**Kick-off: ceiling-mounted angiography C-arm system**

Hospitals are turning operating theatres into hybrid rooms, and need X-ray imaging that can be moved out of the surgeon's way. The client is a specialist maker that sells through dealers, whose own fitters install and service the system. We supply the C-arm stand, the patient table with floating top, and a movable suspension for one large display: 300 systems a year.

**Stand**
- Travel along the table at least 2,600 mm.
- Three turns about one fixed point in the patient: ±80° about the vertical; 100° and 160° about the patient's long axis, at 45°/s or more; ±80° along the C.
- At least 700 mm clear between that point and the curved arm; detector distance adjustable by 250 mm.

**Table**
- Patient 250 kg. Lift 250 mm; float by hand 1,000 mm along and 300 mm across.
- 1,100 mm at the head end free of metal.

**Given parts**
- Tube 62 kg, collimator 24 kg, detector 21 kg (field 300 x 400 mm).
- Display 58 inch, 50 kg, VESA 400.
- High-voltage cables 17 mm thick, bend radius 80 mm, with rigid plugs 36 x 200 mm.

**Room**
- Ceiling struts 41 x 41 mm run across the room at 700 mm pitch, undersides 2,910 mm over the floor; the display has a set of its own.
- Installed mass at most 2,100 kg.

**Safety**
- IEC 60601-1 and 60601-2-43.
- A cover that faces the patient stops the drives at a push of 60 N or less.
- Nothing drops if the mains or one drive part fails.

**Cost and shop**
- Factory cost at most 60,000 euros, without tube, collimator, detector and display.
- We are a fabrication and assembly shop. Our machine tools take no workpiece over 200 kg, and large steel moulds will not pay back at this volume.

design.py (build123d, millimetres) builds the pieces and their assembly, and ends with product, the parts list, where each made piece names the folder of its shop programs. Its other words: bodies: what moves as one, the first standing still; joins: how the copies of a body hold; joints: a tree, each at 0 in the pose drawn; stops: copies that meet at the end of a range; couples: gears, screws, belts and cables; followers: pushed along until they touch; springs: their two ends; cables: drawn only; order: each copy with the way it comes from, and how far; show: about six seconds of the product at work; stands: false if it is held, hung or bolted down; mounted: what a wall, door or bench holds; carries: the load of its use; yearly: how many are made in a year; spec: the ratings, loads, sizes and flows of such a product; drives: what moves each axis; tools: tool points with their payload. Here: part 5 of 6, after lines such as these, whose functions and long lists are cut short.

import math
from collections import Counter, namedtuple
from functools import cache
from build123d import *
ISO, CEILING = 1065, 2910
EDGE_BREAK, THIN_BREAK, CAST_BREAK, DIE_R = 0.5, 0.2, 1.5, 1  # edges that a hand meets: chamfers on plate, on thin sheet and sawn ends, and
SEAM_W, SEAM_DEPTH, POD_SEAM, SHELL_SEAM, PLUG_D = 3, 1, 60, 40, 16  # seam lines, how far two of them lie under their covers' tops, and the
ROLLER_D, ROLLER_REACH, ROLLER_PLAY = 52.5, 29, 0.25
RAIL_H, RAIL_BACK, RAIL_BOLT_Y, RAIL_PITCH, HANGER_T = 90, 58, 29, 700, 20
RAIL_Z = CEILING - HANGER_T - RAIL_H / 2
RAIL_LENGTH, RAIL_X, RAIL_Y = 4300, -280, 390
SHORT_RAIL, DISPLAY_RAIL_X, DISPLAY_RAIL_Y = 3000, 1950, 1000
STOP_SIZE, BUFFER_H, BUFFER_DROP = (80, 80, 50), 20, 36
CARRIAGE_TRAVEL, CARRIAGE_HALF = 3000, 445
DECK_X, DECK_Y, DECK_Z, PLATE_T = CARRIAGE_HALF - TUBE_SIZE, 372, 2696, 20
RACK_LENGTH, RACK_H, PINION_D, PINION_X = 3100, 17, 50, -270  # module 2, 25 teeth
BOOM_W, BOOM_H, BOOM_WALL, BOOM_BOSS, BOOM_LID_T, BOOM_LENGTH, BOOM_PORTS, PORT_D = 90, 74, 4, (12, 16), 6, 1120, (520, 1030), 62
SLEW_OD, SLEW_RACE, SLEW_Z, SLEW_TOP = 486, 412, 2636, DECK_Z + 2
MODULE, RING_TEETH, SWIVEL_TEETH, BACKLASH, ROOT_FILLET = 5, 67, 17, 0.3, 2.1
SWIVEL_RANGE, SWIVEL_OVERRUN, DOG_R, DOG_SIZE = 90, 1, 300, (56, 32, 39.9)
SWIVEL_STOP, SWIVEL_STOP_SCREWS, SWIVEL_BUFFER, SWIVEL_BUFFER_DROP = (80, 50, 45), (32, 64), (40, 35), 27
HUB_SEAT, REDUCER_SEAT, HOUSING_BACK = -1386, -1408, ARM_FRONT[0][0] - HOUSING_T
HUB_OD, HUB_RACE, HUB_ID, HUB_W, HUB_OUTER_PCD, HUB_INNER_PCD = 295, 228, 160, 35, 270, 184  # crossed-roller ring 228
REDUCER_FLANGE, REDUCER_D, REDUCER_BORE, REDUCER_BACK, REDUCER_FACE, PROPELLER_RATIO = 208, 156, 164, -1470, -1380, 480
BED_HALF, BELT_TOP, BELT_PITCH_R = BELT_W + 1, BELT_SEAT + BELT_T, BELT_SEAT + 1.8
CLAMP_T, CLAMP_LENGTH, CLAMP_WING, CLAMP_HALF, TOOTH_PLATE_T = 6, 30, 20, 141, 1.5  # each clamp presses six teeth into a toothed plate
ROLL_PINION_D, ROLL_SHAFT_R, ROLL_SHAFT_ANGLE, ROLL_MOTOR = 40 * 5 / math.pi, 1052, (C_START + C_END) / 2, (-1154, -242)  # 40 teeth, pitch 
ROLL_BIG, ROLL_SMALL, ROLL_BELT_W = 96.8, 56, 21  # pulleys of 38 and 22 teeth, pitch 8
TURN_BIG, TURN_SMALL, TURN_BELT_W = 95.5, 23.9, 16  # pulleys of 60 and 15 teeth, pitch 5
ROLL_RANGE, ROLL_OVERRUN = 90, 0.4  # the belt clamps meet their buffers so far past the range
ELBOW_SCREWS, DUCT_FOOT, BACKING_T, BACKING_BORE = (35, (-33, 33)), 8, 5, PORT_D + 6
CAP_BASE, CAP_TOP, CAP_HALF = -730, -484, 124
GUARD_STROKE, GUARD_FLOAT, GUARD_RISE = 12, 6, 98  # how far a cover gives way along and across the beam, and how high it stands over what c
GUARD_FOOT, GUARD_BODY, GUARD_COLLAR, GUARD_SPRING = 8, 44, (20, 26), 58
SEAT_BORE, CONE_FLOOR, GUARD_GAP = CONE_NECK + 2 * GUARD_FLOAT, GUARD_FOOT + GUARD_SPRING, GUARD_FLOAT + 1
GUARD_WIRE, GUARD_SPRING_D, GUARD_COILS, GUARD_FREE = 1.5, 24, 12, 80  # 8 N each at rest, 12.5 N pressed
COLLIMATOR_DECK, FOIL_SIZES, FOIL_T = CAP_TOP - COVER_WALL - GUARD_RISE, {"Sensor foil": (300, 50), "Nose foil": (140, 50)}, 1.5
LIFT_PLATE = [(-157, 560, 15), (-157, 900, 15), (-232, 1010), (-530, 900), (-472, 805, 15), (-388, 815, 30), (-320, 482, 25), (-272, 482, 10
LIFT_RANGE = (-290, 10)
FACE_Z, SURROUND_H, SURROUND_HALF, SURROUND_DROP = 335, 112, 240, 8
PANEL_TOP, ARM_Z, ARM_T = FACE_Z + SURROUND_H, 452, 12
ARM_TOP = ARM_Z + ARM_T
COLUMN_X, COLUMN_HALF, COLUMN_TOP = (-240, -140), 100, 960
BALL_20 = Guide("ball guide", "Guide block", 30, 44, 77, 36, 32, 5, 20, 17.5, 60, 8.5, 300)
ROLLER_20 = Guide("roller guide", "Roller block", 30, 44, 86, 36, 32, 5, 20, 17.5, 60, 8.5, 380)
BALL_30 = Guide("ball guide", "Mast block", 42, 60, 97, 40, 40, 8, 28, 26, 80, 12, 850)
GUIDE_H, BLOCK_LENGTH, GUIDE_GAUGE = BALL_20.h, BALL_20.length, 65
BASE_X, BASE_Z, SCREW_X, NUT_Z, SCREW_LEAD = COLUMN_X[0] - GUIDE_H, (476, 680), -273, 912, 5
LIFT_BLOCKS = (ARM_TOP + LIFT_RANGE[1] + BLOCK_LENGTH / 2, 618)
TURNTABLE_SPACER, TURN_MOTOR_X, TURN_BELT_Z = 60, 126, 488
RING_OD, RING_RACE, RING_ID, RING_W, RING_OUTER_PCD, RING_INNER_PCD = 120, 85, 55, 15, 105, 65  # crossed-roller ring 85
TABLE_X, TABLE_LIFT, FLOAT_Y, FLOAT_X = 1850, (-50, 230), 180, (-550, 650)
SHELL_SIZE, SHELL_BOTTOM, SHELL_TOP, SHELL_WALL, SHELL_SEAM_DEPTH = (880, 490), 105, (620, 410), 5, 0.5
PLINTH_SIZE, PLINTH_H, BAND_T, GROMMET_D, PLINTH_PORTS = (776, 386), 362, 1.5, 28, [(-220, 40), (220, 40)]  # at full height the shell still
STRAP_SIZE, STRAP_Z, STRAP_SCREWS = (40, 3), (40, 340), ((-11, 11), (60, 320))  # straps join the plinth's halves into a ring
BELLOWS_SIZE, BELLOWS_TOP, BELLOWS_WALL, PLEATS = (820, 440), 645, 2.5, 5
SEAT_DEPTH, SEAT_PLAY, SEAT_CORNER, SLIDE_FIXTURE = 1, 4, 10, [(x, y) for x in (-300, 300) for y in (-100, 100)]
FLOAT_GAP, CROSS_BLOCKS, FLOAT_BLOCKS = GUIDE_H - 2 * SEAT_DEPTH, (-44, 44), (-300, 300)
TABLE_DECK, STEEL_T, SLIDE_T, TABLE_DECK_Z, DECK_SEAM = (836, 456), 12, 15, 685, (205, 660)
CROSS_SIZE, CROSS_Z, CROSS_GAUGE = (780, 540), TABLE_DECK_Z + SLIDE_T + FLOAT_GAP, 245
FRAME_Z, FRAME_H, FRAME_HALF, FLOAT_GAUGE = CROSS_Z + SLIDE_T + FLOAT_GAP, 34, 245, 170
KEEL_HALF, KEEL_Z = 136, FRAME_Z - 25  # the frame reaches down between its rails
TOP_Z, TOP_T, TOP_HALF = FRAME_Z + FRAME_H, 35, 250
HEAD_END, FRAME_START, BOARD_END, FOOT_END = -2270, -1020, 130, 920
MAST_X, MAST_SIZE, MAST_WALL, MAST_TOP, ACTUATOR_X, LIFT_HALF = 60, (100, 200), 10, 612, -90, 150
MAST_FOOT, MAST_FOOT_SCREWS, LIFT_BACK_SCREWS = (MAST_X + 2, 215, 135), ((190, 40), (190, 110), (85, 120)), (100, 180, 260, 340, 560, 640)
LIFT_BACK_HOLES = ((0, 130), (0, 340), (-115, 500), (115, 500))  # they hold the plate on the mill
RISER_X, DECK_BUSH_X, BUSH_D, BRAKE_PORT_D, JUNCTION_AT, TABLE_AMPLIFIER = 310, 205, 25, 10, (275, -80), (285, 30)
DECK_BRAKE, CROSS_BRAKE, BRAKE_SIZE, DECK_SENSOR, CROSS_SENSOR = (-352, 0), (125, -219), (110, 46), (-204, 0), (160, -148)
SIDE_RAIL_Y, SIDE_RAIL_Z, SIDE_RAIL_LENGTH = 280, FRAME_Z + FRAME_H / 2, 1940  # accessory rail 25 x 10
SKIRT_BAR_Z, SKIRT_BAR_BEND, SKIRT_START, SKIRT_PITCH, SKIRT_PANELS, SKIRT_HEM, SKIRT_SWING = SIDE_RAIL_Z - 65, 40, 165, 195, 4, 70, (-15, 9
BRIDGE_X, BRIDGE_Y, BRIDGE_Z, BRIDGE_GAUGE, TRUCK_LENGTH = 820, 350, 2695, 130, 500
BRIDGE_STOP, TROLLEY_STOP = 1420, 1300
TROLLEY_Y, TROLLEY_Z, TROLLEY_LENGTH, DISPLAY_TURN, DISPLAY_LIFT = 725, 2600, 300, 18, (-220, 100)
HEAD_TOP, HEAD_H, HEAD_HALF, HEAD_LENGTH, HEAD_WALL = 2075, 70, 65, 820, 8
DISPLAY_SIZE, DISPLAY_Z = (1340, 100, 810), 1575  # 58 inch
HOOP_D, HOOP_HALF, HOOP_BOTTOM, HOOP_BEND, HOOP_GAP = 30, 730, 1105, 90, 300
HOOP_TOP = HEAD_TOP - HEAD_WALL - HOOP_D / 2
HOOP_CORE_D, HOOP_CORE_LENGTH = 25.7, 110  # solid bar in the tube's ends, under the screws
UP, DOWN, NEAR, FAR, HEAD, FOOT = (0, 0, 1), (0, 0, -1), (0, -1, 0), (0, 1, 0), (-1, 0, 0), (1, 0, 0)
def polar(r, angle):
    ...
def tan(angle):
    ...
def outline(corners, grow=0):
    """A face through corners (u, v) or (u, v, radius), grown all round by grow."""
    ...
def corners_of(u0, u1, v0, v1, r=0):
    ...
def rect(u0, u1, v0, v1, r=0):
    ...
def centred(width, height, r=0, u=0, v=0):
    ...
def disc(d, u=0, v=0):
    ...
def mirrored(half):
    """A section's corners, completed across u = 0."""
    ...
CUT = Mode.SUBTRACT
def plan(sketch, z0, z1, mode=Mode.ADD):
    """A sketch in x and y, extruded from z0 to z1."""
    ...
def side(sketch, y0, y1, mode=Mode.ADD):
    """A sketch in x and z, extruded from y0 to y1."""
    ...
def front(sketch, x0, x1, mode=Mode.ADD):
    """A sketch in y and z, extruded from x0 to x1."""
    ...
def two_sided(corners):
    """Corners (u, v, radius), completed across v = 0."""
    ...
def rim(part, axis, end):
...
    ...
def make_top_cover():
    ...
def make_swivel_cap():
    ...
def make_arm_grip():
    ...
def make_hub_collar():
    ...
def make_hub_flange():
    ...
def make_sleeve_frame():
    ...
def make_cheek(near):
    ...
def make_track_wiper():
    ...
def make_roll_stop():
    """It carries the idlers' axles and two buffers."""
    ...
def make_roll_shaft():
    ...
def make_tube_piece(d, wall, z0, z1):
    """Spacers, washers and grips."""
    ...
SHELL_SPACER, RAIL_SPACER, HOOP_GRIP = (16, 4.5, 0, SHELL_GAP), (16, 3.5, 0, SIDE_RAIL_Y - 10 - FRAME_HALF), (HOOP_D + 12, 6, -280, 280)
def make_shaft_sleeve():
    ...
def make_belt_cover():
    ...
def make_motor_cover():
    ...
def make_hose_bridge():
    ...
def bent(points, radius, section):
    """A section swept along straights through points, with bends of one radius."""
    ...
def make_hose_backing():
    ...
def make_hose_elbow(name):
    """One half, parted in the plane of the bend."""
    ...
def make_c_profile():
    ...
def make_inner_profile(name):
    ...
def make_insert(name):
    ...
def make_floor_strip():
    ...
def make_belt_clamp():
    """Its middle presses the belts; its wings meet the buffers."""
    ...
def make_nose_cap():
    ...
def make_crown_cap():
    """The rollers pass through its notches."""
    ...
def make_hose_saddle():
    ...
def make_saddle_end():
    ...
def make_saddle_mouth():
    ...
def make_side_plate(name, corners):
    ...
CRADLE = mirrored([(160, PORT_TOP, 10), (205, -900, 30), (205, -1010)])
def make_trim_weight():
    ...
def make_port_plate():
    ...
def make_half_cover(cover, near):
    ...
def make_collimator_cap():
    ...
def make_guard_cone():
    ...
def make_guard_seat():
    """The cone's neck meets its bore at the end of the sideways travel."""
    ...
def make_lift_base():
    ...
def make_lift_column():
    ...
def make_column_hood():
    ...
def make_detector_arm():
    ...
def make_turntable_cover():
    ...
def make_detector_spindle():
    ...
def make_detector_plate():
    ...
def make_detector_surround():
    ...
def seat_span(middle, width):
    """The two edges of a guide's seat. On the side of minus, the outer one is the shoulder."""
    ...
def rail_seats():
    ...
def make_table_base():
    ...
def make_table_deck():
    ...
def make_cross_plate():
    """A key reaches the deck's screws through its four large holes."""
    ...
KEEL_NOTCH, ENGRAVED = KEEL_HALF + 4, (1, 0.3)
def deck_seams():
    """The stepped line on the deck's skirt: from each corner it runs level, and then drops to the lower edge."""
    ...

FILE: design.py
def make_band(name):
    """Half of a skirt: a long side, two rolled corners and two half ends."""
    (length, width), radius, z0, z1 = BANDS[name]
    inside = corners_of(-length / 2, length / 2, BAND_T, width + BAND_T, radius)
    with BuildPart() as band:
        plan((outline(inside, BAND_T) - outline(inside)) & rect(-length, length, -1, width / 2 + BAND_T - 0.5), z0, z1)
        if name != "Plinth":  # the floor and the shell hide its rims
            deburr(band, Axis.Z)
        for x, z in PLINTH_PORTS * (name == "Plinth"):
            side(disc(GROMMET_D, x, z), -1, 3, CUT)
        for line in deck_seams() * (name == "Deck skirt"):
            for (x0, v0), (x1, v1) in zip(line, line[1:]):
                side(centred(abs(x1 - x0) + ENGRAVED[0] * (x0 == x1), abs(v1 - v0) + ENGRAVED[0], 0, (x0 + x1) / 2, (v0 + v1) / 2), 0, ENGRAVED[1], CUT)
        if name == "Cross skirt":
            plan(centred(2 * length, 2 * KEEL_NOTCH, 0, 0, width / 2 + BAND_T), CROSS_TOP, z1, CUT)
            for x, z in SKIRT_PLUGS:
                side(centred(SKIRT_PLUG_HOLE, SKIRT_PLUG_HOLE, 1, x, z), -1, 3, CUT)
        drill(name)
    return band.part


def make_plinth_strap():
    width, thickness = STRAP_SIZE
    with BuildPart() as strap:
        front(rect(-width / 2, width / 2, *STRAP_Z, 4), -thickness, 0)
        drill("Plinth strap")
    return strap.part


def make_mast_foot():
    x0, x1, half = MAST_FOOT
    with BuildPart() as foot:
        plan(rect(x0, x1, -half, half, 8) - rect(0, MAST_X - SEAT_DEPTH + MAST_SIZE[0], -MAST_SIZE[1] / 2, MAST_SIZE[1] / 2, 2 * MAST_WALL), PLATE_T, 2 * PLATE_T)
        drill("Mast foot")
    return foot.part


def make_mast():
    with BuildPart() as mast:
        plan(box_section(*MAST_SIZE, MAST_WALL, MAST_X - SEAT_DEPTH + MAST_SIZE[0] / 2), PLATE_T, MAST_TOP)
        for s in (-1, 1):  # each rail lies against the shoulder of its seat
            plan(rect(0, MAST_X, *sorted((s * RAIL_SHOULDER, s * MAST_SIZE[1]))), PLATE_T, MAST_TOP, CUT)
        drill("Mast")
    return mast.part


LIFT_FOOT, RAIL_SHOULDER, BLOCK_SEAT_TOP = 75, GUIDE_GAUGE - BALL_30.rail / 2, 390


def lift_back_outline(stock=0):
    """It ends 2 under the head, so that only its milled edges bear."""
    half = LIFT_HALF - STEEL_T + stock
    return rect(-half, half, LIFT_FOOT, HEAD_PLATE_Z - 2) - rect(-80, 80, 410, 620, 30)


def make_lift_back():
    face = LIFT_BACK_FACE
    with BuildPart() as back:
        front(lift_back_outline(), face - PLATE_T, face)
        for s in (-1, 1):  # the blocks' seats
            front(rect(*seat_span(s * GUIDE_GAUGE, BALL_30.width), 0, BLOCK_SEAT_TOP, SEAT_CORNER), face - SEAT_DEPTH, face, CUT)
        for y, z in LIFT_BACK_HOLES:
            front(disc(CLEARANCE[6], y, z), face - PLATE_T, face, CUT)
        drill("Lift back")
    return back.part


def make_lift_side():
    with BuildPart() as plate:
        side(outline([(-20, LIFT_FOOT), (70, LIFT_FOOT), (170, 380, 30), (170, HEAD_PLATE_Z), (-170, HEAD_PLATE_Z), (-170, 430, 30)]), -STEEL_T / 2, STEEL_T / 2)
        drill("Lift side")
    return plate.part


def make_lift_head():
    with BuildPart() as head:
        plan(centred(360, 2 * LIFT_HALF + 16, 10), HEAD_PLATE_Z, TABLE_DECK_Z)
        drill("Lift head")
    return head.part


def pedestal_seam():
    """The line under the lid's edge."""
    with BuildPart() as groove:
        extrude(SHELL_LID * Pos(0, 0, -SHELL_SEAM) * centred(1200, 700), amount=SEAM_W / 2, both=True)
        plan(centred(SHELL_SIZE[0] - 2 * SHELL_SEAM_DEPTH, SHELL_SIZE[1] - 2 * SHELL_SEAM_DEPTH, 110 - SHELL_SEAM_DEPTH), 0, 800, CUT)
    return groove.part

@cache
def pedestal_body(wall):
    with BuildPart() as body:
        plan(centred(SHELL_SIZE[0] - 2 * wall, SHELL_SIZE[1] - 2 * wall, 110 - wall), SHELL_BOTTOM + wall, 700)
        split(bisect_by=Plane(SHELL_LID).offset(-wall), keep=Keep.BOTTOM)
        fillet(rim(body, Axis.Z, 0) + body.faces().filter_by(lambda f: 0.9 < f.normal_at().Z < 0.99)[0].edges(), 30 - wall)
        if not wall:
            add(pedestal_seam(), mode=CUT)
    return body.part


def lid_window():
    return centred(680, 324, 60)


def floor_window():
    return centred(770, PLINTH_SIZE[1] + 14, 82)


def window_frame(z):
    return Pos(0, 0, z) * Rot(0, SHELL_SLOPE, 0)


def level_window(sketch, z, reach):
    """A window in a level face, cut square to the slanted lid."""
    with BuildPart() as window:
        extrude(window_frame(z) * sketch, amount=130, both=True)
        plan(centred(*SHELL_SIZE), z - reach, z + reach, Mode.INTERSECT)
    return window.part


def make_pedestal_shell():
    with BuildPart() as pedestal:
        shell(pedestal_body, SHELL_WALL)
        extrude(SHELL_LID * lid_window(), amount=10, both=True, mode=CUT)
        add(level_window(floor_window(), SHELL_BOTTOM, 8), mode=CUT)
        drill("Pedestal shell")
    return pedestal.part


PLEAT_WALLS = {-1: {"end": 0.95, "crest": 1.55, "fold": 1.1}, 1: {"end": 0.6, "crest": 1.3, "fold": 1.2}}  # level widths of the wall at head and foot, in walls


@cache
def bellows_body(wall):
    """Pleats that fan out from the head end; each is as deep as its share of the height allows."""
    length, width = BELLOWS_SIZE
    floor = lambda x: sum(SHELL_TOP) / 2 - x * tan(SHELL_SLOPE)
    sections = []
    for k in range(2 * PLEATS + 1):
        f = k / (2 * PLEATS)
        z = lambda x: floor(x) + (BELLOWS_TOP - floor(x)) * f + wall * ((k == 0) - (k == 2 * PLEATS))
        slope = math.degrees(math.atan(z(0) - z(1)))
        corners = []
        for sx, sy in ((-1, -1), (1, -1), (1, 1), (-1, 1)):
            inset = 0.7 * (BELLOWS_TOP - floor(sx * length / 2)) / (2 * PLEATS) * (k % 2 == 0)
            inset += wall * PLEAT_WALLS[sx]["crest" if k % 2 else "fold" if 0 < k < 2 * PLEATS else "end"]
            corners.append((sx * (length / 2 - inset) / polar(1, slope)[0], sy * (width / 2 - inset), 90 - inset))
        sections.append(Pos(0, 0, z(0)) * Rot(0, slope, 0) * outline(corners))
    with BuildPart() as body:
        loft(sections, ruled=True)
    return body.part


def bellows_window():
    return centred(720, 380, 70)


def make_bellows():
    with BuildPart() as bellows:
        shell(bellows_body, BELLOWS_WALL)
        extrude(SHELL_LID * lid_window(), amount=5, both=True, mode=CUT)
        add(level_window(bellows_window(), BELLOWS_TOP, 5), mode=CUT)
        drill("Bellows")
    return bellows.part


def top_frame_section():
    """A hollow plank with a keel between its rails, and solid lands for the rails, stops and side rails."""
    cells = ((3, 64, KEEL_Z + 6), (70, KEEL_HALF - 6, KEEL_Z + 6), (KEEL_HALF, 158, FRAME_Z + 5), (182, 220, FRAME_Z + 18))
    voids = [rect(s * a, s * b, floor, TOP_Z - 6) for s in (-1, 1) for a, b, floor in cells]
    return outline(mirrored([(KEEL_HALF, KEEL_Z, DIE_R), (KEEL_HALF, FRAME_Z), (FRAME_HALF, FRAME_Z, DIE_R), (FRAME_HALF, TOP_Z, DIE_R)])) - voids


def make_top_frame():
    with BuildPart() as frame:
        front(top_frame_section(), FRAME_START, FOOT_END)
        deburr(frame, Axis.X)
        for lane in rail_seats()[1]:
            plan(rect(FRAME_START, FOOT_END, *lane), FRAME_Z, FRAME_Z + SEAT_DEPTH, CUT)
        drill("Top frame")
    return frame.part


def head_end(half, x0, x1, foot_r):
    """The plan of board and mattress, narrow and round under the head."""
    return outline(two_sided([(x1, half, foot_r), (x0 + 380, half, 300), (x0, half - 120, 90)]))


BOARD_PLANS = {"Table board": lambda: head_end(TOP_HALF, HEAD_END, BOARD_END, 6), "Foot board": lambda: outline(two_sided([(BOARD_END + 1, TOP_HALF, 6), (FOOT_END + 10, TOP_HALF, 40)]))}
BOARD_EDGE, MATTRESS_T, MATTRESS_EDGE = 5, 50, 12


def make_board(name):
    with BuildPart() as board:
        plan(BOARD_PLANS[name](), TOP_Z, TOP_Z + TOP_T)
        fillet(rim(board, Axis.Z, -1), BOARD_EDGE)
        drill(name)
    return board.part


def mattress_plan():
    return head_end(TOP_HALF - 8, HEAD_END + 10, BOARD_END - 30, 70)


def make_mattress():
    with BuildPart() as mattress:
        plan(mattress_plan(), TOP_Z + TOP_T, TOP_Z + TOP_T + MATTRESS_T)
        fillet(rim(mattress, Axis.Z, -1), MATTRESS_EDGE)
    return mattress.part


def make_bar(name, section, length):
    """A length of flat or square bar along x."""
    with BuildPart() as bar:
        front(rect(*section), -length / 2, length / 2)
        if name == "Side rail":
            deburr(bar, Axis.X)
        drill(name)
    return bar.part


BARS = {
    "Side rail": ((0, 10, -12.5, 12.5), SIDE_RAIL_LENGTH), "Brake strip": ((-25, 25, -4, 0), FLOAT_X[1] - FLOAT_X[0] + BRAKE_SIZE[0] + 10), "Cross strip": ((-25, 25, -4, 0), 2 * FLOAT_Y + BRAKE_SIZE[0]),
    "Stop block": ((-BLOCK_SIDE / 2, BLOCK_SIDE / 2, 0, BLOCK_SIDE), BLOCK_WIDTH),
}
TUBES = {
    "Screen post": ([(0, 0, -25), (0, 0, POST_RISE - 25 + POST_BEND * tan(POST_LEAN / 2)), tuple(POST_END.position)], POST_BEND, POST_D, 3),
    "Skirt bar": ([(0, 0, SIDE_RAIL_Z - SKIRT_BAR_Z + 25), (0, 0, 0), (SKIRT_START + SKIRT_PANELS * SKIRT_PITCH, 0, 0)], SKIRT_BAR_BEND, POST_D, 0),  # solid
    "Display hoop": ([(x, 0, z) for x, z in mirrored([(HOOP_GAP, HOOP_TOP), (HOOP_HALF, HOOP_TOP), (HOOP_HALF, HOOP_BOTTOM)])], HOOP_BEND, HOOP_D, 2),
}


def make_bent_tube(name):
    points, radius, d, wall = TUBES[name]
    with BuildPart() as tube:
        bent(points, radius, disc(d) - disc(d - 2 * wall) if wall else disc(d))
        drill(name)
    return tube.part


def make_skirt_panel():
    with BuildPart() as panel:
        side(rect(1 - SKIRT_PITCH / 2, SKIRT_PITCH / 2 - 1, SKIRT_HEM - SKIRT_BAR_Z, 20, 10), 0, 3)
        side(centred(SKIRT_PITCH, SEAM_W, 0, 0, SKIRT_HEM - SKIRT_BAR_Z + 40), 3 - SEAM_DEPTH / 2, 3, CUT)  # the hem's seam
        drill("Skirt panel")
    return panel.part


def make_skirt_flap():
    with BuildPart() as flap:
        side(rect(-220, 220, -530, 40, 45), 0, 6)
        side(centred(400, 14, 6, 0, -210), 6, 8)  # the welt of its pocket, and two straps
        for x in (-100, 100):
            side(centred(25, 130, 4, x, -30), 6, 8)
        side(centred(140, 28, 12, 0, -50), 0, 6, CUT)
        drill("Skirt flap")
    return flap.part


# ======================================================================== pieces: display suspension
def truck_section():
    return outline([(-PLATE_T, 0), (100, 0), (100, TRUCK_FOOT), (4, TRUCK_FOOT), (0, TRUCK_FOOT + 4), (0, RAIL_Z - TRUCK_Z + 30), (-PLATE_T, RAIL_Z - TRUCK_Z + 30)]) - rect(34, 74, 12, TRUCK_FOOT - 12)


def make_bridge_truck():
    with BuildPart() as truck:
        front(truck_section(), -TRUCK_LENGTH / 2, TRUCK_LENGTH / 2)
        deburr(truck, Axis.X)
        drill("Bridge truck")
    return truck.part


def make_bridge_end():
    with BuildPart() as end:
        side(centred(2 * (BRIDGE_GAUGE + RAIL_BACK), RAIL_H + 6, 6), 0, 8)
        deburr(end, Axis.Y, EDGE_BREAK)
        drill("Bridge end")
    return end.part


def trolley_section():
    x, top = BRIDGE_GAUGE - ROLLER_REACH, BRIDGE_Z - TROLLEY_Z + 30
    return outline(mirrored([(180, 0), (180, 30), (x, 30), (x, top), (x - PLATE_T, top), (x - PLATE_T, 30), (x - 34, 16)]))


def make_trolley():
    with BuildPart() as trolley:
        side(trolley_section(), -TROLLEY_LENGTH / 2, TROLLEY_LENGTH / 2)
        deburr(trolley, Axis.Y)
        drill("Trolley")
    return trolley.part


def head_beam_section():
    """A channel with a groove along each flange."""
    grooves = [centred(2 * SEAM_DEPTH, SEAM_W, 0, s * HEAD_HALF, HEAD_TOP - 52) for s in (-1, 1)]
    return rect(-HEAD_HALF, HEAD_HALF, HEAD_TOP - HEAD_H, HEAD_TOP) - [rect(HEAD_WALL - HEAD_HALF, HEAD_HALF - HEAD_WALL, HEAD_TOP - HEAD_H, HEAD_TOP - HEAD_WALL), *grooves]


HEAD_BORES, HEAD_RELIEF = [(50, 0), (PORT_D, 220)], (RING_RACE - 3, RING_OD + 4, 1)  # the relief clears the bearing's outer ring


def make_head_beam():
    with BuildPart() as beam:
        front(head_beam_section(), -HEAD_LENGTH / 2, HEAD_LENGTH / 2)
        deburr(beam, Axis.X)
        for d, x in HEAD_BORES:
            plan(disc(d, x), HEAD_TOP - HEAD_WALL, HEAD_TOP, CUT)
        plan(disc(HEAD_RELIEF[1]) - disc(HEAD_RELIEF[0]), HEAD_TOP - HEAD_RELIEF[2], HEAD_TOP, CUT)
        side(disc(PLUG_D, 0, HEAD_PLUG_Z), -HEAD_HALF, 0, CUT)
        drill("Head beam")
    return beam.part


def make_display_hanger():
    with BuildPart() as hanger:
        side(rect(-250, 250, DISPLAY_Z - 225, HEAD_TOP - 15, 25), DISPLAY_BACK, DISPLAY_BACK + 8)
        for z0, z1 in ((DISPLAY_Z - 150, DISPLAY_Z + 150), (DISPLAY_Z + 250, HEAD_TOP - 85)):
            side(rect(-180, 180, z0, z1, 40), DISPLAY_BACK, DISPLAY_BACK + 8, CUT)
        deburr(hanger, Axis.Y, EDGE_BREAK)
        drill("Display hanger")
    return hanger.part


def make_hoop_core():
    with BuildPart() as core:
        plan(disc(HOOP_CORE_D), -HOOP_CORE_LENGTH / 2, HOOP_CORE_LENGTH / 2)
        chamfer(core.edges().filter_by(GeomType.CIRCLE), 1)
        drill("Hoop core")
    return core.part


def stay_section():
    reach = HOOP_HALF - DISPLAY_SIZE[0] / 2
    post = outline([(-14, 0), (50, 0), (50, 6), (14, 6, 3), (14, reach - 12), (-14, reach - 12)])
    return post - disc(HOOP_GRIP[0], 0, reach) - rect(-8, 8, 6, reach - 27, 3)


def make_hoop_stay():
    with BuildPart() as stay:
        front(stay_section(), -44, 44)
        drill("Hoop stay")
    return stay.part


def make_brake_board():
    with BuildPart() as board:
        plan(centred(*BOARD_SIZE, BOARD_CORNER), 0, BOARD_T)
        for hole in grid(HERE, *BOARD_HOLES):
            plan(disc(3.2, hole.position.X, hole.position.Y), 0, BOARD_T, CUT)
    return board.part


# ======================================================================== pieces that share a function
def make_stand_rail():
    return make_rail("Stand rail", RAIL_LENGTH)


def make_display_rail():
    return make_rail("Display rail", SHORT_RAIL)


def make_bridge_beam():
    return make_rail("Bridge beam", SHORT_RAIL)


def make_long_track():
    return make_track(RAIL_LENGTH)


def make_short_track():
    return make_track(SHORT_RAIL)


def make_near_cheek():
    return make_cheek(True)


def make_far_cheek():
    return make_cheek(False)


def make_c_inner_profile():
    return make_inner_profile("C inner profile")


def make_c_upper_profile():
    return make_inner_profile("C upper profile")


def make_outer_insert():
    return make_insert("Outer insert")


def make_inner_insert():
    return make_insert("Inner insert")


def make_cradle_plate():
    return make_side_plate("Cradle plate", CRADLE)


def make_lift_plate():
    return make_side_plate("Lift plate", LIFT_PLATE)


def make_near_pod_cover():
    return make_half_cover("pod", True)


def make_near_knuckle_cover():
    return make_half_cover("knuckle", True)


def make_far_pod_cover():
    return make_half_cover("pod", False)


def make_far_knuckle_cover():
    return make_half_cover("knuckle", False)


def make_shell_spacer():
    return make_tube_piece(*SHELL_SPACER)


def make_table_board():
    return make_board("Table board")


def make_foot_board():
    return make_board("Foot board")


def make_side_rail():
    return make_bar("Side rail", *BARS["Side rail"])


def make_brake_strip():
    return make_bar("Brake strip", *BARS["Brake strip"])


def make_cross_strip():
    return make_bar("Cross strip", *BARS["Cross strip"])


def make_rail_spacer():
    return make_tube_piece(*RAIL_SPACER)


def make_plinth():
    return make_band("Plinth")


def make_deck_skirt():
    return make_band("Deck skirt")


def make_cross_skirt():
    return make_band("Cross skirt")


def make_stop_block():
    return make_bar("Stop block", *BARS["Stop block"])


def make_screen_post():
    return make_bent_tube("Screen post")


def make_skirt_bar():
    return make_bent_tube("Skirt bar")


def make_display_hoop():
    return make_bent_tube("Display hoop")


def make_guard_spring():
    return make_tube_piece(GUARD_SPRING_D, GUARD_WIRE, 0, GUARD_SPRING)


def make_hoop_grip():
    return make_tube_piece(*HOOP_GRIP)


if __name__ == "__main__":
    assembly = Compound(children=[
        *copies("Stand rail", make_stand_rail()),  # Stand rail
        *copies("Display rail", make_display_rail()),  # Display rail
        *copies("Bridge beam", make_bridge_beam()),  # Bridge beam
        *copies("Long track", make_long_track()),  # Long track
        *copies("Short track", make_short_track()),  # Short track
        *copies("Rail hanger", make_rail_hanger()),  # Rail hanger
        *copies("Stand hanger", make_stand_hanger()),  # Stand hanger
        *copies("End stop", make_end_stop()),  # End stop
        *copies("Buffer", make_buffer("Buffer", 30, BUFFER_H)),  # Buffer
        *copies("Swivel stop", make_swivel_stop()),  # Swivel stop
        *copies("Swivel buffer", make_buffer("Swivel buffer", *SWIVEL_BUFFER)),  # Swivel buffer
        *copies("Track roller", make_track_roller()),  # Track roller
        *copies("Limit switch", make_limit_switch()),  # Limit switch
        *copies("Distance sensor", make_sensor("Distance sensor", 12)),  # Distance sensor
        *copies("Switch magnet", make_switch_magnet()),  # Switch magnet
        *copies("Board spacer", make_spacer("Board spacer")),  # Board spacer
        *copies("Spacer 20", make_spacer("Spacer 20")),  # Spacer 20
        *copies("Spacer 30", make_spacer("Spacer 30")),  # Spacer 30
        *copies("Spacer 40", make_spacer("Spacer 40")),  # Spacer 40
        *copies("Spacer 46", make_spacer("Spacer 46")),  # Spacer 46
        *copies("Spacer 50", make_spacer("Spacer 50")),  # Spacer 50
        *copies("Spacer 60", make_spacer("Spacer 60")),  # Spacer 60
        *copies("Spacer 70", make_spacer("Spacer 70")),  # Spacer 70
        *copies("Spacer 100", make_spacer("Spacer 100")),  # Spacer 100
        *copies("Spacer 140", make_spacer("Spacer 140")),  # Spacer 140
        *copies("Rack", make_rack()),  # Rack
        *copies("Carriage deck", make_carriage_deck()),  # Carriage deck
        *copies("Cross tube", make_cross_tube()),  # Cross tube
        *copies("Roller plate", make_roller_plate()),  # Roller plate
        *copies("Carriage skirt", make_carriage_skirt()),  # Carriage skirt
        *copies("Hose boom", make_hose_boom()),  # Hose boom
        *copies("Boom lid", make_boom_lid()),  # Boom lid
        *copies("Tube plug", make_tube_plug()),  # Tube plug
        *copies("Carriage gearmotor", make_gearmotor("Carriage gearmotor", CARRIAGE_MOTOR)),  # Carriage gearmotor
        *copies("Carriage motor shaft", make_motor_shaft(CARRIAGE_MOTOR)),  # Carriage motor shaft
        *copies("Swivel gearmotor", make_gearmotor("Swivel gearmotor", SWIVEL_MOTOR, True)),  # Swivel gearmotor
        *copies("Swivel motor shaft", make_motor_shaft(SWIVEL_MOTOR)),  # Swivel motor shaft
        *copies("Carriage pinion", make_carriage_pinion()),  # Carriage pinion
        *copies("Swivel pinion", make_swivel_pinion()),  # Swivel pinion
        *copies("L-arm", make_l_arm()),  # L-arm
        *copies("Hub housing", make_hub_housing()),  # Hub housing
        *copies("Hub bed", make_hub_bed()),  # Hub bed
        *copies("Slewing bed", make_slewing_bed()),  # Slewing bed
        *copies("Hub spacer", make_spacer("Hub spacer")),  # Hub spacer
        *copies("Slewing outer ring", make_slewing_outer_ring()),  # Slewing outer ring
        *copies("Slewing inner ring", make_slewing_inner_ring()),  # Slewing inner ring
        *copies("Hub outer ring", make_ring("Hub outer ring", HUB_OD, HUB_RACE, HUB_SEAT, HUB_W)),  # Hub outer ring
        *copies("Hub inner ring", make_ring("Hub inner ring", HUB_ID, HUB_RACE, HUB_SEAT, HUB_W)),  # Hub inner ring
        *copies("Reducer case", make_reducer_case()),  # Reducer case
        *copies("Reducer output", make_reducer_output()),  # Reducer output
        *copies("Reducer input", make_reducer_input()),  # Reducer input
        *copies("Propeller motor", make_propeller_motor()),  # Propeller motor
        *copies("Propeller rotor", make_propeller_rotor()),  # Propeller rotor
        *copies("Encoder ring", make_encoder_ring()),  # Encoder ring
        *copies("Encoder head", make_encoder_head()),  # Encoder head
        *copies("Hub collar", make_hub_collar()),  # Hub collar
        *copies("Hub flange", make_hub_flange()),  # Hub flange
        *copies("Hub shim", make_hub_shim()),  # Hub shim
        *copies("Back cover", make_back_cover()),  # Back cover
        *copies("Top cover", make_top_cover()),  # Top cover
        *copies("Swivel cap", make_swivel_cap()),  # Swivel cap
        *copies("Arm grip", make_arm_grip()),  # Arm grip
        *copies("Washer", make_washer(6)),  # Washer
        *copies("Large washer", make_washer(10)),  # Large washer
        *copies("Spherical washer", make_spherical_washer()),  # Spherical washer
        *copies("Sleeve frame", make_sleeve_frame()),  # Sleeve frame
        *copies("Near cheek", make_near_cheek()),  # Near cheek
        *copies("Far cheek", make_far_cheek()),  # Far cheek
        *copies("Track wiper", make_track_wiper()),  # Track wiper
        *copies("Hose bridge", make_hose_bridge()),  # Hose bridge
        *copies("Belt cover", make_belt_cover()),  # Belt cover
        *copies("Motor cover", make_motor_cover()),  # Motor cover
        *copies("Roll stop", make_roll_stop()),  # Roll stop
        *copies("Roll shaft", make_roll_shaft()),  # Roll shaft
        *copies("Shaft sleeve", make_shaft_sleeve()),  # Shaft sleeve
        *copies("Roll pinion", make_roll_pinion()),  # Roll pinion
        *copies("Belt loop", make_belt_loop()),  # Belt loop
        *copies("Belt idler", make_belt_idler()),  # Belt idler
        *copies("Roll brake", make_roll_brake()),  # Roll brake
        *copies("Roll brake hub", make_roll_brake_hub()),  # Roll brake hub
        *copies("Roll gearmotor", make_gearmotor("Roll gearmotor", ROLL_MOTOR_SIZE)),  # Roll gearmotor
        *copies("Roll motor shaft", make_motor_shaft(ROLL_MOTOR_SIZE)),  # Roll motor shaft
        *copies("Roll pulley", make_pulley("Roll pulley", ROLL_BIG, ROLL_BELT_W, ROLL_SHAFT_D, ROLL_HUB_D, 18)),  # Roll pulley
        *copies("Roll motor pulley", make_pulley("Roll motor pulley", ROLL_SMALL, ROLL_BELT_W, ROLL_MOTOR_SIZE.shaft, 40, 18)),  # Roll motor pulley
        *copies("Roll belt", make_roll_belt()),  # Roll belt
        *copies("Shaft key", make_key()),  # Shaft key
        *copies("Bearing outer ring", make_bearing_ring(49.3, 68)),  # Bearing outer ring
        *copies("Bearing inner ring", make_bearing_ring(ROLL_SHAFT_D, 49.2)),  # Bearing inner ring
        *copies("Dowel", make_dowel()),  # Dowel
        *copies("C profile", make_c_profile()),  # C profile
        *copies("C inner profile", make_c_inner_profile()),  # C inner profile
        *copies("C upper profile", make_c_upper_profile()),  # C upper profile
        *copies("Outer insert", make_outer_insert()),  # Outer insert
        *copies("Inner insert", make_inner_insert()),  # Inner insert
        *copies("Belt rack", make_belt_rack()),  # Belt rack
        *copies("Belt clamp", make_belt_clamp()),  # Belt clamp
        *copies("Tooth plate", make_film(2 * BED_HALF - 1, CLAMP_LENGTH - 2, 0, TOOTH_PLATE_T)),  # Tooth plate
        *copies("Floor strip", make_floor_strip()),  # Floor strip
        *copies("Side shim", make_side_shim()),  # Side shim
        *copies("Nose cap", make_nose_cap()),  # Nose cap
        *copies("Crown cap", make_crown_cap()),  # Crown cap
        *copies("Hose saddle", make_hose_saddle()),  # Hose saddle
        *copies("Saddle end", make_saddle_end()),  # Saddle end
        *copies("Saddle mouth", make_saddle_mouth()),  # Saddle mouth
        *copies("Cradle plate", make_cradle_plate()),  # Cradle plate
        *copies("Lift plate", make_lift_plate()),  # Lift plate
        *copies("Trim weight", make_trim_weight()),  # Trim weight
        *copies("Hose elbow", make_hose_elbow("Hose elbow")),  # Hose elbow
        *copies("Elbow shell", make_hose_elbow("Elbow shell")),  # Elbow shell
        *copies("Hose backing", make_hose_backing()),  # Hose backing
        *copies("Port plate", make_port_plate()),  # Port plate
        *copies("X-ray tube", make_x_ray_tube()),  # X-ray tube
        *copies("Collimator", make_collimator()),  # Collimator
        *copies("Collimator cap", make_collimator_cap()),  # Collimator cap
        *copies("Guard switch", make_guard_switch()),  # Guard switch
        *copies("Guard plunger", make_guard_plunger()),  # Guard plunger
        *copies("Guard spring", make_guard_spring()),  # Guard spring
        *copies("Guard cone", make_guard_cone()),  # Guard cone
        *copies("Guard seat", make_guard_seat()),  # Guard seat
        *copies("Sensor foil", make_film(*FOIL_SIZES["Sensor foil"], 0, FOIL_T)),  # Sensor foil
        *copies("Nose foil", make_film(*FOIL_SIZES["Nose foil"], 0, FOIL_T)),  # Nose foil
        *copies("Near pod cover", make_near_pod_cover()),  # Near pod cover
        *copies("Near knuckle cover", make_near_knuckle_cover()),  # Near knuckle cover
        *copies("Far pod cover", make_far_pod_cover()),  # Far pod cover
        *copies("Far knuckle cover", make_far_knuckle_cover()),  # Far knuckle cover
        *copies("Guide block", make_guide_block(BALL_20)),  # Guide block
        *copies("Roller block", make_guide_block(ROLLER_20)),  # Roller block
        *copies("Mast block", make_guide_block(BALL_30)),  # Mast block
        *copies("Lift base", make_lift_base()),  # Lift base
        *copies("Lift column", make_lift_column()),  # Lift column
        *copies("Column hood", make_column_hood()),  # Column hood
        *copies("Detector arm", make_detector_arm()),  # Detector arm
        *copies("Turntable cover", make_turntable_cover()),  # Turntable cover
        *copies("Lift motor", make_lift_motor()),  # Lift motor
        *copies("Lift screw", make_lift_screw()),  # Lift screw
        *copies("Lift nut", make_lift_nut()),  # Lift nut
        *copies("Lift rail", make_guide_rail("Lift rail")),  # Lift rail
        *copies("Small outer ring", make_ring("Small outer ring", RING_OD, RING_RACE, 0, RING_W)),  # Small outer ring
        *copies("Small inner ring", make_ring("Small inner ring", RING_ID, RING_RACE, 0, RING_W)),  # Small inner ring
        *copies("Detector spindle", make_detector_spindle()),  # Detector spindle
        *copies("Detector plate", make_detector_plate()),  # Detector plate
        *copies("Detector surround", make_detector_surround()),  # Detector surround
        *copies("Flat detector", make_flat_detector()),  # Flat detector
        *copies("Scatter grid", make_scatter_grid()),  # Scatter grid
        *copies("Turn pulley", make_pulley("Turn pulley", TURN_BIG, TURN_BELT_W, 45, 80, RING_Z + RING_W - TURN_BELT_Z)),  # Turn pulley
        *copies("Turn gearmotor", make_turn_gearmotor()),  # Turn gearmotor
        *copies("Turn motor shaft", make_turn_motor_shaft()),  # Turn motor shaft
        *copies("Turn motor pulley", make_pulley("Turn motor pulley", TURN_SMALL, TURN_BELT_W, 8, 20, 10)),  # Turn motor pulley
        *copies("Turn belt", make_turn_belt()),  # Turn belt
        *copies("Table base", make_table_base()),  # Table base
        *copies("Mast", make_mast()),  # Mast
        *copies("Mast foot", make_mast_foot()),  # Mast foot
        *copies("Lift back", make_lift_back()),  # Lift back
        *copies("Lift side", make_lift_side()),  # Lift side
        *copies("Lift head", make_lift_head()),  # Lift head
        *copies("Table deck", make_table_deck()),  # Table deck
        *copies("Pedestal shell", make_pedestal_shell()),  # Pedestal shell
        *copies("Shell spacer", make_shell_spacer()),  # Shell spacer
        *copies("Bellows", make_bellows()),  # Bellows
        *copies("Cross plate", make_cross_plate()),  # Cross plate
        *copies("Top frame", make_top_frame()),  # Top frame
        *copies("Table board", make_table_board()),  # Table board
        *copies("Foot board", make_foot_board()),  # Foot board
        *copies("Mattress", make_mattress()),  # Mattress
        *copies("Side rail", make_side_rail()),  # Side rail
        *copies("Brake strip", make_brake_strip()),  # Brake strip
        *copies("Cross strip", make_cross_strip()),  # Cross strip
        *copies("Rail spacer", make_rail_spacer()),  # Rail spacer
        *copies("Plinth", make_plinth()),  # Plinth
        *copies("Plinth strap", make_plinth_strap()),  # Plinth strap
        *copies("Deck skirt", make_deck_skirt()),  # Deck skirt
        *copies("Cross skirt", make_cross_skirt()),  # Cross skirt
        *copies("Table actuator", make_table_actuator()),  # Table actuator
        *copies("Actuator rod", make_actuator_rod()),  # Actuator rod
        *copies("Float brake", make_float_brake()),  # Float brake
        *copies("Float sensor", make_sensor("Float sensor", FLOAT_GAP - 2.5)),  # Float sensor
        *copies("Cross tape", make_film(TAPES["Cross tape"], 10, -1.5, 0)),  # Cross tape
        *copies("Float tape", make_film(TAPES["Float tape"], 10, -1.5, 0)),  # Float tape
        *copies("Mast rail", make_guide_rail("Mast rail")),  # Mast rail
        *copies("Cross rail", make_guide_rail("Cross rail")),  # Cross rail
        *copies("Float rail", make_guide_rail("Float rail")),  # Float rail
        *copies("Stop block", make_stop_block()),  # Stop block
        *copies("Float buffer", make_bar("Float buffer", *BARS["Stop block"])),  # Float buffer
        *copies("Lock nut", make_lock_nut()),  # Lock nut
        *copies("Control module", make_control_module()),  # Control module
        *copies("Stop button", make_stop_button()),  # Stop button
        *copies("Rail clamp", make_rail_clamp()),  # Rail clamp
        *copies("Swivel clamp", make_swivel_clamp()),  # Swivel clamp
        *copies("Swivel socket", make_swivel_socket()),  # Swivel socket
        *copies("Cord hook", make_cord_hook()),  # Cord hook
        *copies("Screen post", make_screen_post()),  # Screen post
        *copies("Touch screen", make_touch_screen()),  # Touch screen
        *copies("Touch glass", make_touch_glass()),  # Touch glass
        *copies("Skirt bar", make_skirt_bar()),  # Skirt bar
        *copies("Post plug", make_post_plug()),  # Post plug
        *copies("Clamp knob", make_clamp_knob()),  # Clamp knob
        *copies("Skirt panel", make_skirt_panel()),  # Skirt panel
        *copies("Skirt flap", make_skirt_flap()),  # Skirt flap
        *copies("Foot switch", make_foot_switch()),  # Foot switch
        *copies("Foot switch hoop", make_foot_switch_hoop()),  # Foot switch hoop
        *copies("Bridge truck", make_bridge_truck()),  # Bridge truck
        *copies("Bridge end", make_bridge_end()),  # Bridge end
        *copies("Trolley", make_trolley()),  # Trolley
        *copies("Friction brake", make_friction_brake()),  # Friction brake
        *copies("Outer column", make_outer_column()),  # Outer column
        *copies("Inner column", make_inner_column()),  # Inner column
        *copies("Head beam", make_head_beam()),  # Head beam
        *copies("Display hanger", make_display_hanger()),  # Display hanger
        *copies("Display hoop", make_display_hoop()),  # Display hoop
        *copies("Hoop core", make_hoop_core()),  # Hoop core
        *copies("Hoop grip", make_hoop_grip()),  # Hoop grip
        *copies("Hoop stay", make_hoop_stay()),  # Hoop stay
        *copies("Display", make_display()),  # Display
        *copies("Display glass", make_display_glass()),  # Display glass
        *copies("Ceiling box", make_ceiling_box()),  # Ceiling box
        *copies("Hose fitting", make_hose_fitting()),  # Hose fitting
        *copies("Amplifier", make_amplifier()),  # Amplifier
        *copies("Earth lug", make_earth_lug()),  # Earth lug
        *copies("Earth stud", make_earth_stud()),  # Earth stud
        *copies("Junction box", make_junction_box()),  # Junction box
        *copies("Grommet", make_grommet()),  # Grommet
        *copies("Small bush", make_bush(10, 8, 7)),  # Small bush
        *copies("Large bush", make_bush(BUSH_D, 5.5, BUSH_D - 3)),  # Large bush

        *copies("Split bush", make_bush(MOTOR_PORT_D, 5.5, 6.5)),  # Split bush
        *copies("Port bush", make_bush(BACKING_BORE, BACKING_T - 0.5, PORT_D)),  # Port bush
        *copies("Square plug", make_square_plug()),  # Square plug
        *copies("Round plug", make_round_plug()),  # Round plug
        *copies("Cable clamp", make_cable_clamp()),  # Cable clamp
        *copies("Brake board", make_brake_board()),  # Brake board
        *screws("Button screw M4x10"),  # Button screw M4x10
        *screws("Button screw M4x12"),  # Button screw M4x12
        *screws("Button screw M4x16"),  # Button screw M4x16
        *screws("Button screw M5x10"),  # Button screw M5x10
        *screws("Button screw M5x12"),  # Button screw M5x12
        *screws("Button screw M5x16"),  # Button screw M5x16
        *screws("Button screw M6x12"),  # Button screw M6x12
        *screws("Button screw M6x20"),  # Button screw M6x20
        *screws("Cap screw M10x110"),  # Cap screw M10x110
        *screws("Cap screw M10x130"),  # Cap screw M10x130
        *screws("Cap screw M10x16"),  # Cap screw M10x16
        *screws("Cap screw M10x30"),  # Cap screw M10x30
        *screws("Cap screw M10x40"),  # Cap screw M10x40
        *screws("Cap screw M10x55"),  # Cap screw M10x55
        *screws("Cap screw M10x60"),  # Cap screw M10x60
        *screws("Cap screw M10x90"),  # Cap screw M10x90
        *screws("Cap screw M12x35"),  # Cap screw M12x35
        *screws("Cap screw M12x40"),  # Cap screw M12x40
        *screws("Cap screw M12x45"),  # Cap screw M12x45
        *screws("Cap screw M3x12"),  # Cap screw M3x12
        *screws("Cap screw M3x6"),  # Cap screw M3x6
        *screws("Cap screw M4x10"),  # Cap screw M4x10
        *screws("Cap screw M4x12"),  # Cap screw M4x12
        *screws("Cap screw M4x16"),  # Cap screw M4x16
        *screws("Cap screw M4x30"),  # Cap screw M4x30
        *screws("Cap screw M5x16"),  # Cap screw M5x16
        *screws("Cap screw M5x20"),  # Cap screw M5x20
        *screws("Cap screw M5x25"),  # Cap screw M5x25
        *screws("Cap screw M5x30"),  # Cap screw M5x30
        *screws("Cap screw M5x40"),  # Cap screw M5x40
        *screws("Cap screw M5x45"),  # Cap screw M5x45
        *screws("Cap screw M5x50"),  # Cap screw M5x50
        *screws("Cap screw M6x10"),  # Cap screw M6x10
        *screws("Cap screw M6x110"),  # Cap screw M6x110
        *screws("Cap screw M6x20"),  # Cap screw M6x20
        *screws("Cap screw M6x25"),  # Cap screw M6x25
        *screws("Cap screw M6x30"),  # Cap screw M6x30
        *screws("Cap screw M6x40"),  # Cap screw M6x40
        *screws("Cap screw M6x70"),  # Cap screw M6x70
        *screws("Cap screw M8x16"),  # Cap screw M8x16
        *screws("Cap screw M8x20"),  # Cap screw M8x20
        *screws("Cap screw M8x25"),  # Cap screw M8x25
        *screws("Cap screw M8x30"),  # Cap screw M8x30
        *screws("Cap screw M8x55"),  # Cap screw M8x55
        *screws("Cap screw M8x65"),  # Cap screw M8x65
        *screws("Flat screw M5x12"),  # Flat screw M5x12
        *screws("Flat screw M5x35"),  # Flat screw M5x35
        *screws("Flat screw M5x40"),  # Flat screw M5x40
        *screws("Flat screw M6x16"),  # Flat screw M6x16
        *screws("Flat screw M6x20"),  # Flat screw M6x20
        *screws("Flat screw M6x30"),  # Flat screw M6x30
        *screws("Flat screw M8x25"),  # Flat screw M8x25
        *screws("Flat screw M8x30"),  # Flat screw M8x30
        *screws("Flat screw M8x50"),  # Flat screw M8x50
        *screws("Set screw M3x5"),  # Set screw M3x5
        *screws("Set screw M5x6"),  # Set screw M5x6
        *screws("Set screw M5x8"),  # Set screw M5x8
        *screws("Tapping screw 4.2x16"),  # Tapping screw 4.2x16
        *screws("Tapping screw 4.2x19"),  # Tapping screw 4.2x19
    ])

# ======================================================================== product: pieces and joins
def every(*pieces):
    return [f"{name}-{k + 1}" for name in pieces for k in range(len(PLACES[name]))]


def some(name, *numbers):
    return [f"{name}-{k}" for k in numbers]


def xyz(vector):
    return [round(v, 3) + 0 for v in vector]


def threads(name):
    found = [{"male": False, "d": b.tap, "pitch": PITCH[b.tap], "from": xyz(b.at), "to": xyz(b.at + b.along * b.tap_depth)} for b in bores(name) if b.tap]
    if name in STUDS:
        d, length = STUDS[name]
        found.append({"male": True, "d": d, "pitch": PITCH[d], "from": [0, 0, 0], "to": [0, 0, -length]})
    return found


for name, piece in PIECES.items():
    if "grams" in piece and threads(name):
        piece["threads"] = threads(name)

BODIES = {"room": []}
for name in PLACES:
    for copy, (body, _) in zip(every(name), PLACES[name]):
        BODIES.setdefault(body, []).append(copy)


def joined(how, first, second):
    return [[a, b, how] for a in first for b in second]


def paired(how, first, second):
    return [[a, second[k * len(second) // len(first)], how] for k, a in enumerate(first)]


JOINS = [
    *paired("glue", every("Long track"), every("Stand rail")),
    *paired("glue", every("Short track"), every("Display rail", "Bridge beam")),
    *joined("glue", every("Switch magnet"), some("Stand rail", 2)),
    *joined("weld", every("Cross tube", "Roller plate"), every("Carriage deck")),
    *joined("weld", every("Roller plate"), every("Cross tube")),
    *paired("press", every("Tube plug"), every("Cross tube")[::-1]),
    *joined("glue", every("Encoder ring"), every("Hub flange")),
    *joined("glue", every("Hub bed", "Slewing bed"), every("L-arm")),
    *joined("glue", every("Hub housing"), every("Hub bed")),
    *joined("press", every("Dowel"), every("Sleeve frame")),
    *paired("press", every("Bearing outer ring"), every("Near cheek", "Far cheek")),
    *joined("press", every("Bearing inner ring"), every("Roll shaft")),  # only a light fit on ground shafting, secured with retaining compound
    *joined("glue", every("Outer insert", "Inner insert", "Floor strip", "Tooth plate", *INNER_ARCS), every("C profile")),
    *[[foil, f"{cover}-1", "glue"] for cover, foils in FOILS.items() for foil, _ in foils],
    *paired("glue", every("Cross tape", "Float tape"), every("Cross plate", "Top frame")),
    *joined("weld", every("Mast"), every("Mast foot")),
    *joined("weld", every("Lift side"), every("Lift head")),
    *paired("snap", every("Grommet"), every("Plinth")),
    *paired("snap", every("Square plug"), every("Cross skirt")),
    *[[bush, host, "press"] for host, bushes in BUSHES.items() for bush, _ in bushes],
    *joined("press", every("Post plug"), every("Screen post")),
    *joined("rests", every("Mattress"), every("Table board")),
    *joined("clamp", some("Control module", 1, 2) + every("Swivel clamp", "Cord hook"), some("Side rail", 1)),
    *joined("clamp", some("Control module", 3) + some("Rail clamp", 1), some("Side rail", 2)),
    *joined("clamp", every("Screen post"), every("Rail clamp")),
    *joined("clamp", every("Touch screen"), every("Screen post")),
    *joined("glue", every("Hoop grip"), every("Display hoop")),
]


# ======================================================================== product: joints and drives
def joint(name, kind, on, moves, at, axis, travel=None, **more):
    return {"name": name, "type": kind, "on": on, "moves": moves, "at": xyz(at), "axis": list(axis), **({"range": list(travel)} if travel else {}), **more}


def travel_between(centre, stop, half, drawn):
    """The travel of a truck between two buffers."""
    reach = stop - BUFFER_H - half
    return centre - reach - drawn, centre + reach - drawn


ISOCENTRE = (0, 0, ISO)
SWIVEL_TRAVEL = (-SWIVEL_RANGE - SWIVEL_OVERRUN, SWIVEL_RANGE + SWIVEL_OVERRUN)
CARRIAGE_RANGE = travel_between(RAIL_X, CARRIAGE_STOP, CARRIAGE_HALF, 0)
BRIDGE_RANGE = travel_between(DISPLAY_RAIL_X, BRIDGE_STOP, TRUCK_LENGTH / 2, BRIDGE_X)
TROLLEY_RANGE = travel_between(BRIDGE_Y, TROLLEY_STOP, TROLLEY_LENGTH / 2, TROLLEY_Y)
DISPLAY_RANGE = (-90 - DISPLAY_TURN, 90 - DISPLAY_TURN)
GUARD_RANGE, ACROSS = (-GUARD_FLOAT, GUARD_FLOAT), (1, 1, 0)
PLUNGERS = [(k, body, at) for k, (body, at) in enumerate(PLACES["Guard plunger"], 1) if not body.endswith("1")]
FOLLOWERS = [{"joint": body, "between": [f"Guard plunger-{k}", f"Guard cone-{k}"], "toward": -1} for k, body, _ in PLUNGERS]
PARKED = {"bridge": BRIDGE_RANGE[1]}
# Stand, table and display share one room: after says what must first be out of the way, which the controller or the staff see to.
JOINTS = [
    joint("carriage", "slide", "room", "carriage", (0, 0, RAIL_Z), FOOT, CARRIAGE_RANGE, after={**PARKED, "swivel": -90}),
    joint("swivel", "hinge", "carriage", "l_arm", (0, 0, SLEW_Z), UP, SWIVEL_TRAVEL, after={**PARKED, "float": FLOAT_X[1]}),
    joint("propeller", "hinge", "l_arm", "sleeve", ISOCENTRE, FOOT, (-120, 185), after={**PARKED, "float": FLOAT_X[1]}),
    joint("roll", "hinge", "sleeve", "c_arm", ISOCENTRE, NEAR, (-ROLL_RANGE, ROLL_RANGE), after={**PARKED, "carriage": -1200, "float": FLOAT_X[1]}),
    joint("detector lift", "slide", "c_arm", "lift", (COLUMN_X[0], 0, ISO + LIFT_BLOCKS[1]), UP, LIFT_RANGE),
    joint("detector turn", "hinge", "lift", "detector", (0, 0, ISO + ARM_TOP), UP, (0, 90)),
    joint("detector guard", "slide", "detector", "detector guard plunger 1", (0, 0, ISO + FACE_Z), UP, (0, GUARD_STROKE)),
    joint("detector guard across", "slide", "detector guard plunger 1", "detector guard", (0, 0, ISO + PANEL_TOP - 10 - CONE_FLOOR), ACROSS, GUARD_RANGE, after={"detector guard": GUARD_FLOAT}),
    joint("tube guard", "slide", "c_arm", "tube guard plunger 1", (0, 0, ISO + CAP_TOP), DOWN, (0, GUARD_STROKE)),
    joint("tube guard across", "slide", "tube guard plunger 1", "tube guard", (0, 0, ISO + COLLIMATOR_DECK + CONE_FLOOR), ACROSS, GUARD_RANGE, after={"tube guard": GUARD_FLOAT}),
    *[joint(body, "slide", PLACES["Guard switch"][k - 1][0], body, at.position, xyz(-Plane(at).z_dir), (0, GUARD_STROKE)) for k, body, at in PLUNGERS],
    joint("carriage pinion", "hinge", "carriage", "carriage pinion", CARRIAGE_DRIVE.position, FAR),
    joint("swivel pinion", "hinge", "carriage", "swivel pinion", SWIVEL_PINION.position, UP),
    joint("propeller rotor", "hinge", "l_arm", "propeller rotor", (REDUCER_BACK, 0, ISO), FOOT),
    joint("roll shaft", "hinge", "sleeve", "roll shaft", ROLL_AXLE.position, NEAR),
    joint("roll motor", "hinge", "sleeve", "roll motor", ROLL_DRIVE.position, NEAR),
    joint("lift screw", "hinge", "c_arm", "lift screw", (SCREW_X, 0, ISO + BASE_Z[1]), UP),
    joint("turn motor", "hinge", "lift", "turn motor", TURN_DRIVE.position, UP),
    joint("table lift", "slide", "room", "table lift", (TABLE_X + MAST_X, 0, 300), UP, TABLE_LIFT, after=PARKED),
    # Both floats are held by their magnet brakes, and go by hand only while a button releases these
    joint("cross float", "slide", "table lift", "table cross", (TABLE_X, 0, CROSS_Z), FAR, (-FLOAT_Y, FLOAT_Y), holds_by=["Float brake-1", "Cross strip-1"], after={"carriage": -700}),
    joint("float", "slide", "table cross", "table top", (TABLE_X, 0, FRAME_Z), FOOT, FLOAT_X, holds_by=["Float brake-2", "Brake strip-1"], after={"carriage": -200}),
    joint("skirt", "hinge", "table top", "skirt", SOCKETS[1].position, UP, SKIRT_SWING, holds_by=every("Swivel clamp", "Swivel socket"), after={"carriage": -700}),
    joint("foot switch", "slide", "room", "foot switch", places("Foot switch")[0].position, NEAR, (0, 700), loose=True),  # it lies free on the floor
    # Bridge, trolley and display run level: friction brakes hold the first two, and the drag of its bearing's seals the display's turn
    joint("bridge", "slide", "room", "bridge", (BRIDGE_X, 0, RAIL_Z), FOOT, BRIDGE_RANGE, holds_by=["Display rail-1", "Friction brake-1"]),
    joint("trolley", "slide", "bridge", "trolley", (BRIDGE_X, TROLLEY_Y, BRIDGE_Z), FAR, TROLLEY_RANGE, holds_by=["Bridge beam-1", "Friction brake-3"], after=PARKED),
    joint("display lift", "slide", "trolley", "display lift", (BRIDGE_X, TROLLEY_Y, TROLLEY_Z), UP, DISPLAY_LIFT, holds_by=every("Outer column", "Inner column")),  # by the self-locking screw inside
    joint("display turn", "hinge", "display lift", "display", (BRIDGE_X, TROLLEY_Y, HEAD_TOP), UP, DISPLAY_RANGE, holds_by="hand", after=PARKED),
]


def stops(name, travel, low, high):
    return [{"joint": name, "at": at, "between": list(pair)} for at, pair in zip(travel, (low, high))]


STOPS = [
    *stops("carriage", CARRIAGE_RANGE, ("Cross tube-2", "Buffer-2"), ("Cross tube-1", "Buffer-1")),
    *stops("swivel", SWIVEL_TRAVEL, ("L-arm-1", "Swivel buffer-1"), ("L-arm-1", "Swivel buffer-2")),
    *stops("detector lift", LIFT_RANGE, (SEAMS["Lift stop"].copies[0], BLOCKS["Lift rail"][3]), ("Detector arm-1", BLOCKS["Lift rail"][0])),
    *[stop for name, k in (("tube guard", 1), ("detector guard", 5)) for stop in (
        *stops(name, (0, GUARD_STROKE), (f"Guard cone-{k}", f"Guard seat-{k}"), (f"Guard plunger-{k}", f"Guard switch-{k}")),
        *stops(f"{name} across", GUARD_RANGE, *[(f"Guard cone-{k}", f"Guard seat-{k}")] * 2),
    )],
    *stops("table lift", TABLE_LIFT, *[("Actuator rod-1", "Table actuator-1")] * 2),
    *stops("cross float", (-FLOAT_Y, FLOAT_Y), ("Stop block-2", "Float buffer-1"), ("Stop block-1", "Float buffer-1")),
    *stops("float", FLOAT_X, ("Stop block-3", "Float buffer-2"), ("Stop block-4", "Float buffer-2")),
    *stops("skirt", SKIRT_SWING, *[every("Swivel socket", "Swivel clamp")] * 2),
    *stops("bridge", BRIDGE_RANGE, ("Bridge truck-1", "Buffer-6"), ("Bridge truck-1", "Buffer-5")),
    *stops("trolley", TROLLEY_RANGE, ("Trolley-1", "Buffer-9"), ("Trolley-1", "Buffer-10")),
    *stops("display lift", DISPLAY_LIFT, *[("Inner column-1", "Outer column-1")] * 2),
    *stops("display turn", DISPLAY_RANGE, *[("Stop block-5", head) for head in SEAMS["Column stops"].copies]),
]
SPRINGS = [
    {"copy": copy, "from": [body, xyz(at.position)], "to": [guard_body, xyz((at * Pos(0, 0, GUARD_SPRING)).position)]}
    for copy, (body, at), (guard_body, _) in zip(every("Guard spring"), PLACES["Guard spring"], PLACES["Guard cone"])
]
COUPLES = [
    {"follows": "carriage pinion", "drive": "carriage", "ratio": -360 / (math.pi * PINION_D), "between": every("Carriage pinion", "Rack"), "unit": True},
    {"follows": "swivel pinion", "drive": "swivel", "ratio": RING_TEETH / SWIVEL_TEETH, "between": every("Swivel pinion", "Slewing inner ring")},
    {"follows": "propeller rotor", "drive": "propeller", "ratio": -PROPELLER_RATIO, "between": every("Reducer input", "Reducer output"), "unit": True},
    {"follows": "roll shaft", "drive": "roll", "ratio": 2 * BELT_PITCH_R / ROLL_PINION_D, "between": ["Roll pinion-1", "Belt rack-1"], "unit": True},
    {"follows": "roll motor", "drive": "roll shaft", "between": every("Roll motor pulley", "Roll pulley"), "belt": "Roll belt-1"},
    {"follows": "lift screw", "drive": "detector lift", "ratio": -360 / SCREW_LEAD, "between": every("Lift screw", "Lift nut"), "unit": True},
    {"follows": "turn motor", "drive": "detector turn", "between": every("Turn motor pulley", "Turn pulley"), "belt": "Turn belt-1"},
]
# Each amplifier holds its motor's peak under what the belt, rack or reducer bears.
DRIVES = [
    {"joint": name, "by": every(*by), "rated": rated, "peak": peak, "speed": speed, "brake": brake}
    for name, by, rated, peak, speed, brake in (
        ("carriage", ("Carriage gearmotor", "Carriage motor shaft"), 700, 1400, 150, True),
        ("swivel", ("Swivel gearmotor", "Swivel motor shaft"), 400, 800, 12, True),
        ("propeller", ("Propeller motor", "Propeller rotor"), 1220, 3000, 55, True),
        ("roll", ("Roll gearmotor", "Roll motor shaft"), 1300, 2000, 25, True),
        ("detector lift", ("Lift motor", "Lift screw"), 800, 1600, 150, True),
        ("detector turn", ("Turn gearmotor", "Turn motor shaft"), 15, 17, 30, False),
        ("table lift", ("Table actuator", "Actuator rod"), 8000, 12000, 30, True),
        ("display lift", ("Outer column", "Inner column"), 1500, 2000, 20, False),
    )
]


# ======================================================================== product: order of assembly
def put(names, way=UP, travel=100, **more):
    return {"put": [names] if isinstance(names, str) else list(names), "from": xyz(way), "travel": travel, **more}


def one(name, way=UP, travel=100):
    return put(every(name), way, travel)


def unit(pieces, way, travel):
    return put(every(*pieces), way, travel)


def wound(name):
    # A belt is laid on, a closed one together with its small pulley
    return {"put": every(name), "in_place": "wound"}


def led(names, *moves):
    """Put in by several straight moves, given from its place outward."""
    return {"put": [names] if isinstance(names, str) else list(names), "path": [xyz(move) for move in moves]}


def each_way(name, way, travel, numbers=None):
    """The copies of a piece, each from a direction in its own frame."""
    return [put(f"{name}-{k}", (at * Pos(way)).position - at.position, travel) for k, at in enumerate(places(name), 1) if not numbers or k in numbers]


def driven(*labels, part=slice(None)):
    """The washers, and the screws or studs, of these rows, one step for each direction."""
    steps = []
    for label in labels:
        seam = SEAMS[label]
        for row in (WASHERS.get(label, ()), seam.copies):
            ways = {}
            for copy, at in list(zip(row, seam.spots))[part]:
                ways.setdefault(tuple(xyz(Plane(at).z_dir)), []).append(copy)
            steps += [put(names, way, seam.length + seam.sink + 2) for way, names in ways.items()]
    return steps


def group(name, steps, *moves):
    return [{"group": name, "steps": steps}, led("@" + name, *moves)]


def toward(way, distance):
    return Vector(way) * distance


def rails_up(rail, tracks):
    return [one(rail, DOWN), *driven(rail), *each_way(tracks, NEAR, 40, range(1, 5))]


def stops_on(rail, numbers, *moves):
    ends = some("End stop", *numbers)
    return [led(ends, *moves) if moves else put(ends, DOWN, 60), *driven(f"{rail} stops", f"{rail} buffers")]


def on_spacers_put(cover, way, travel, *rows, fitted=()):
    """A cover's spacers, the cover with what is fitted to it first, and its screws."""
    steps = group(cover.lower(), [one(cover), *fitted], toward(way, travel)) if fitted else [one(cover, way, travel)]
    return [*driven(*(f"{row} spacers" for row in (cover, *rows))), *steps, *driven(cover, *rows)]
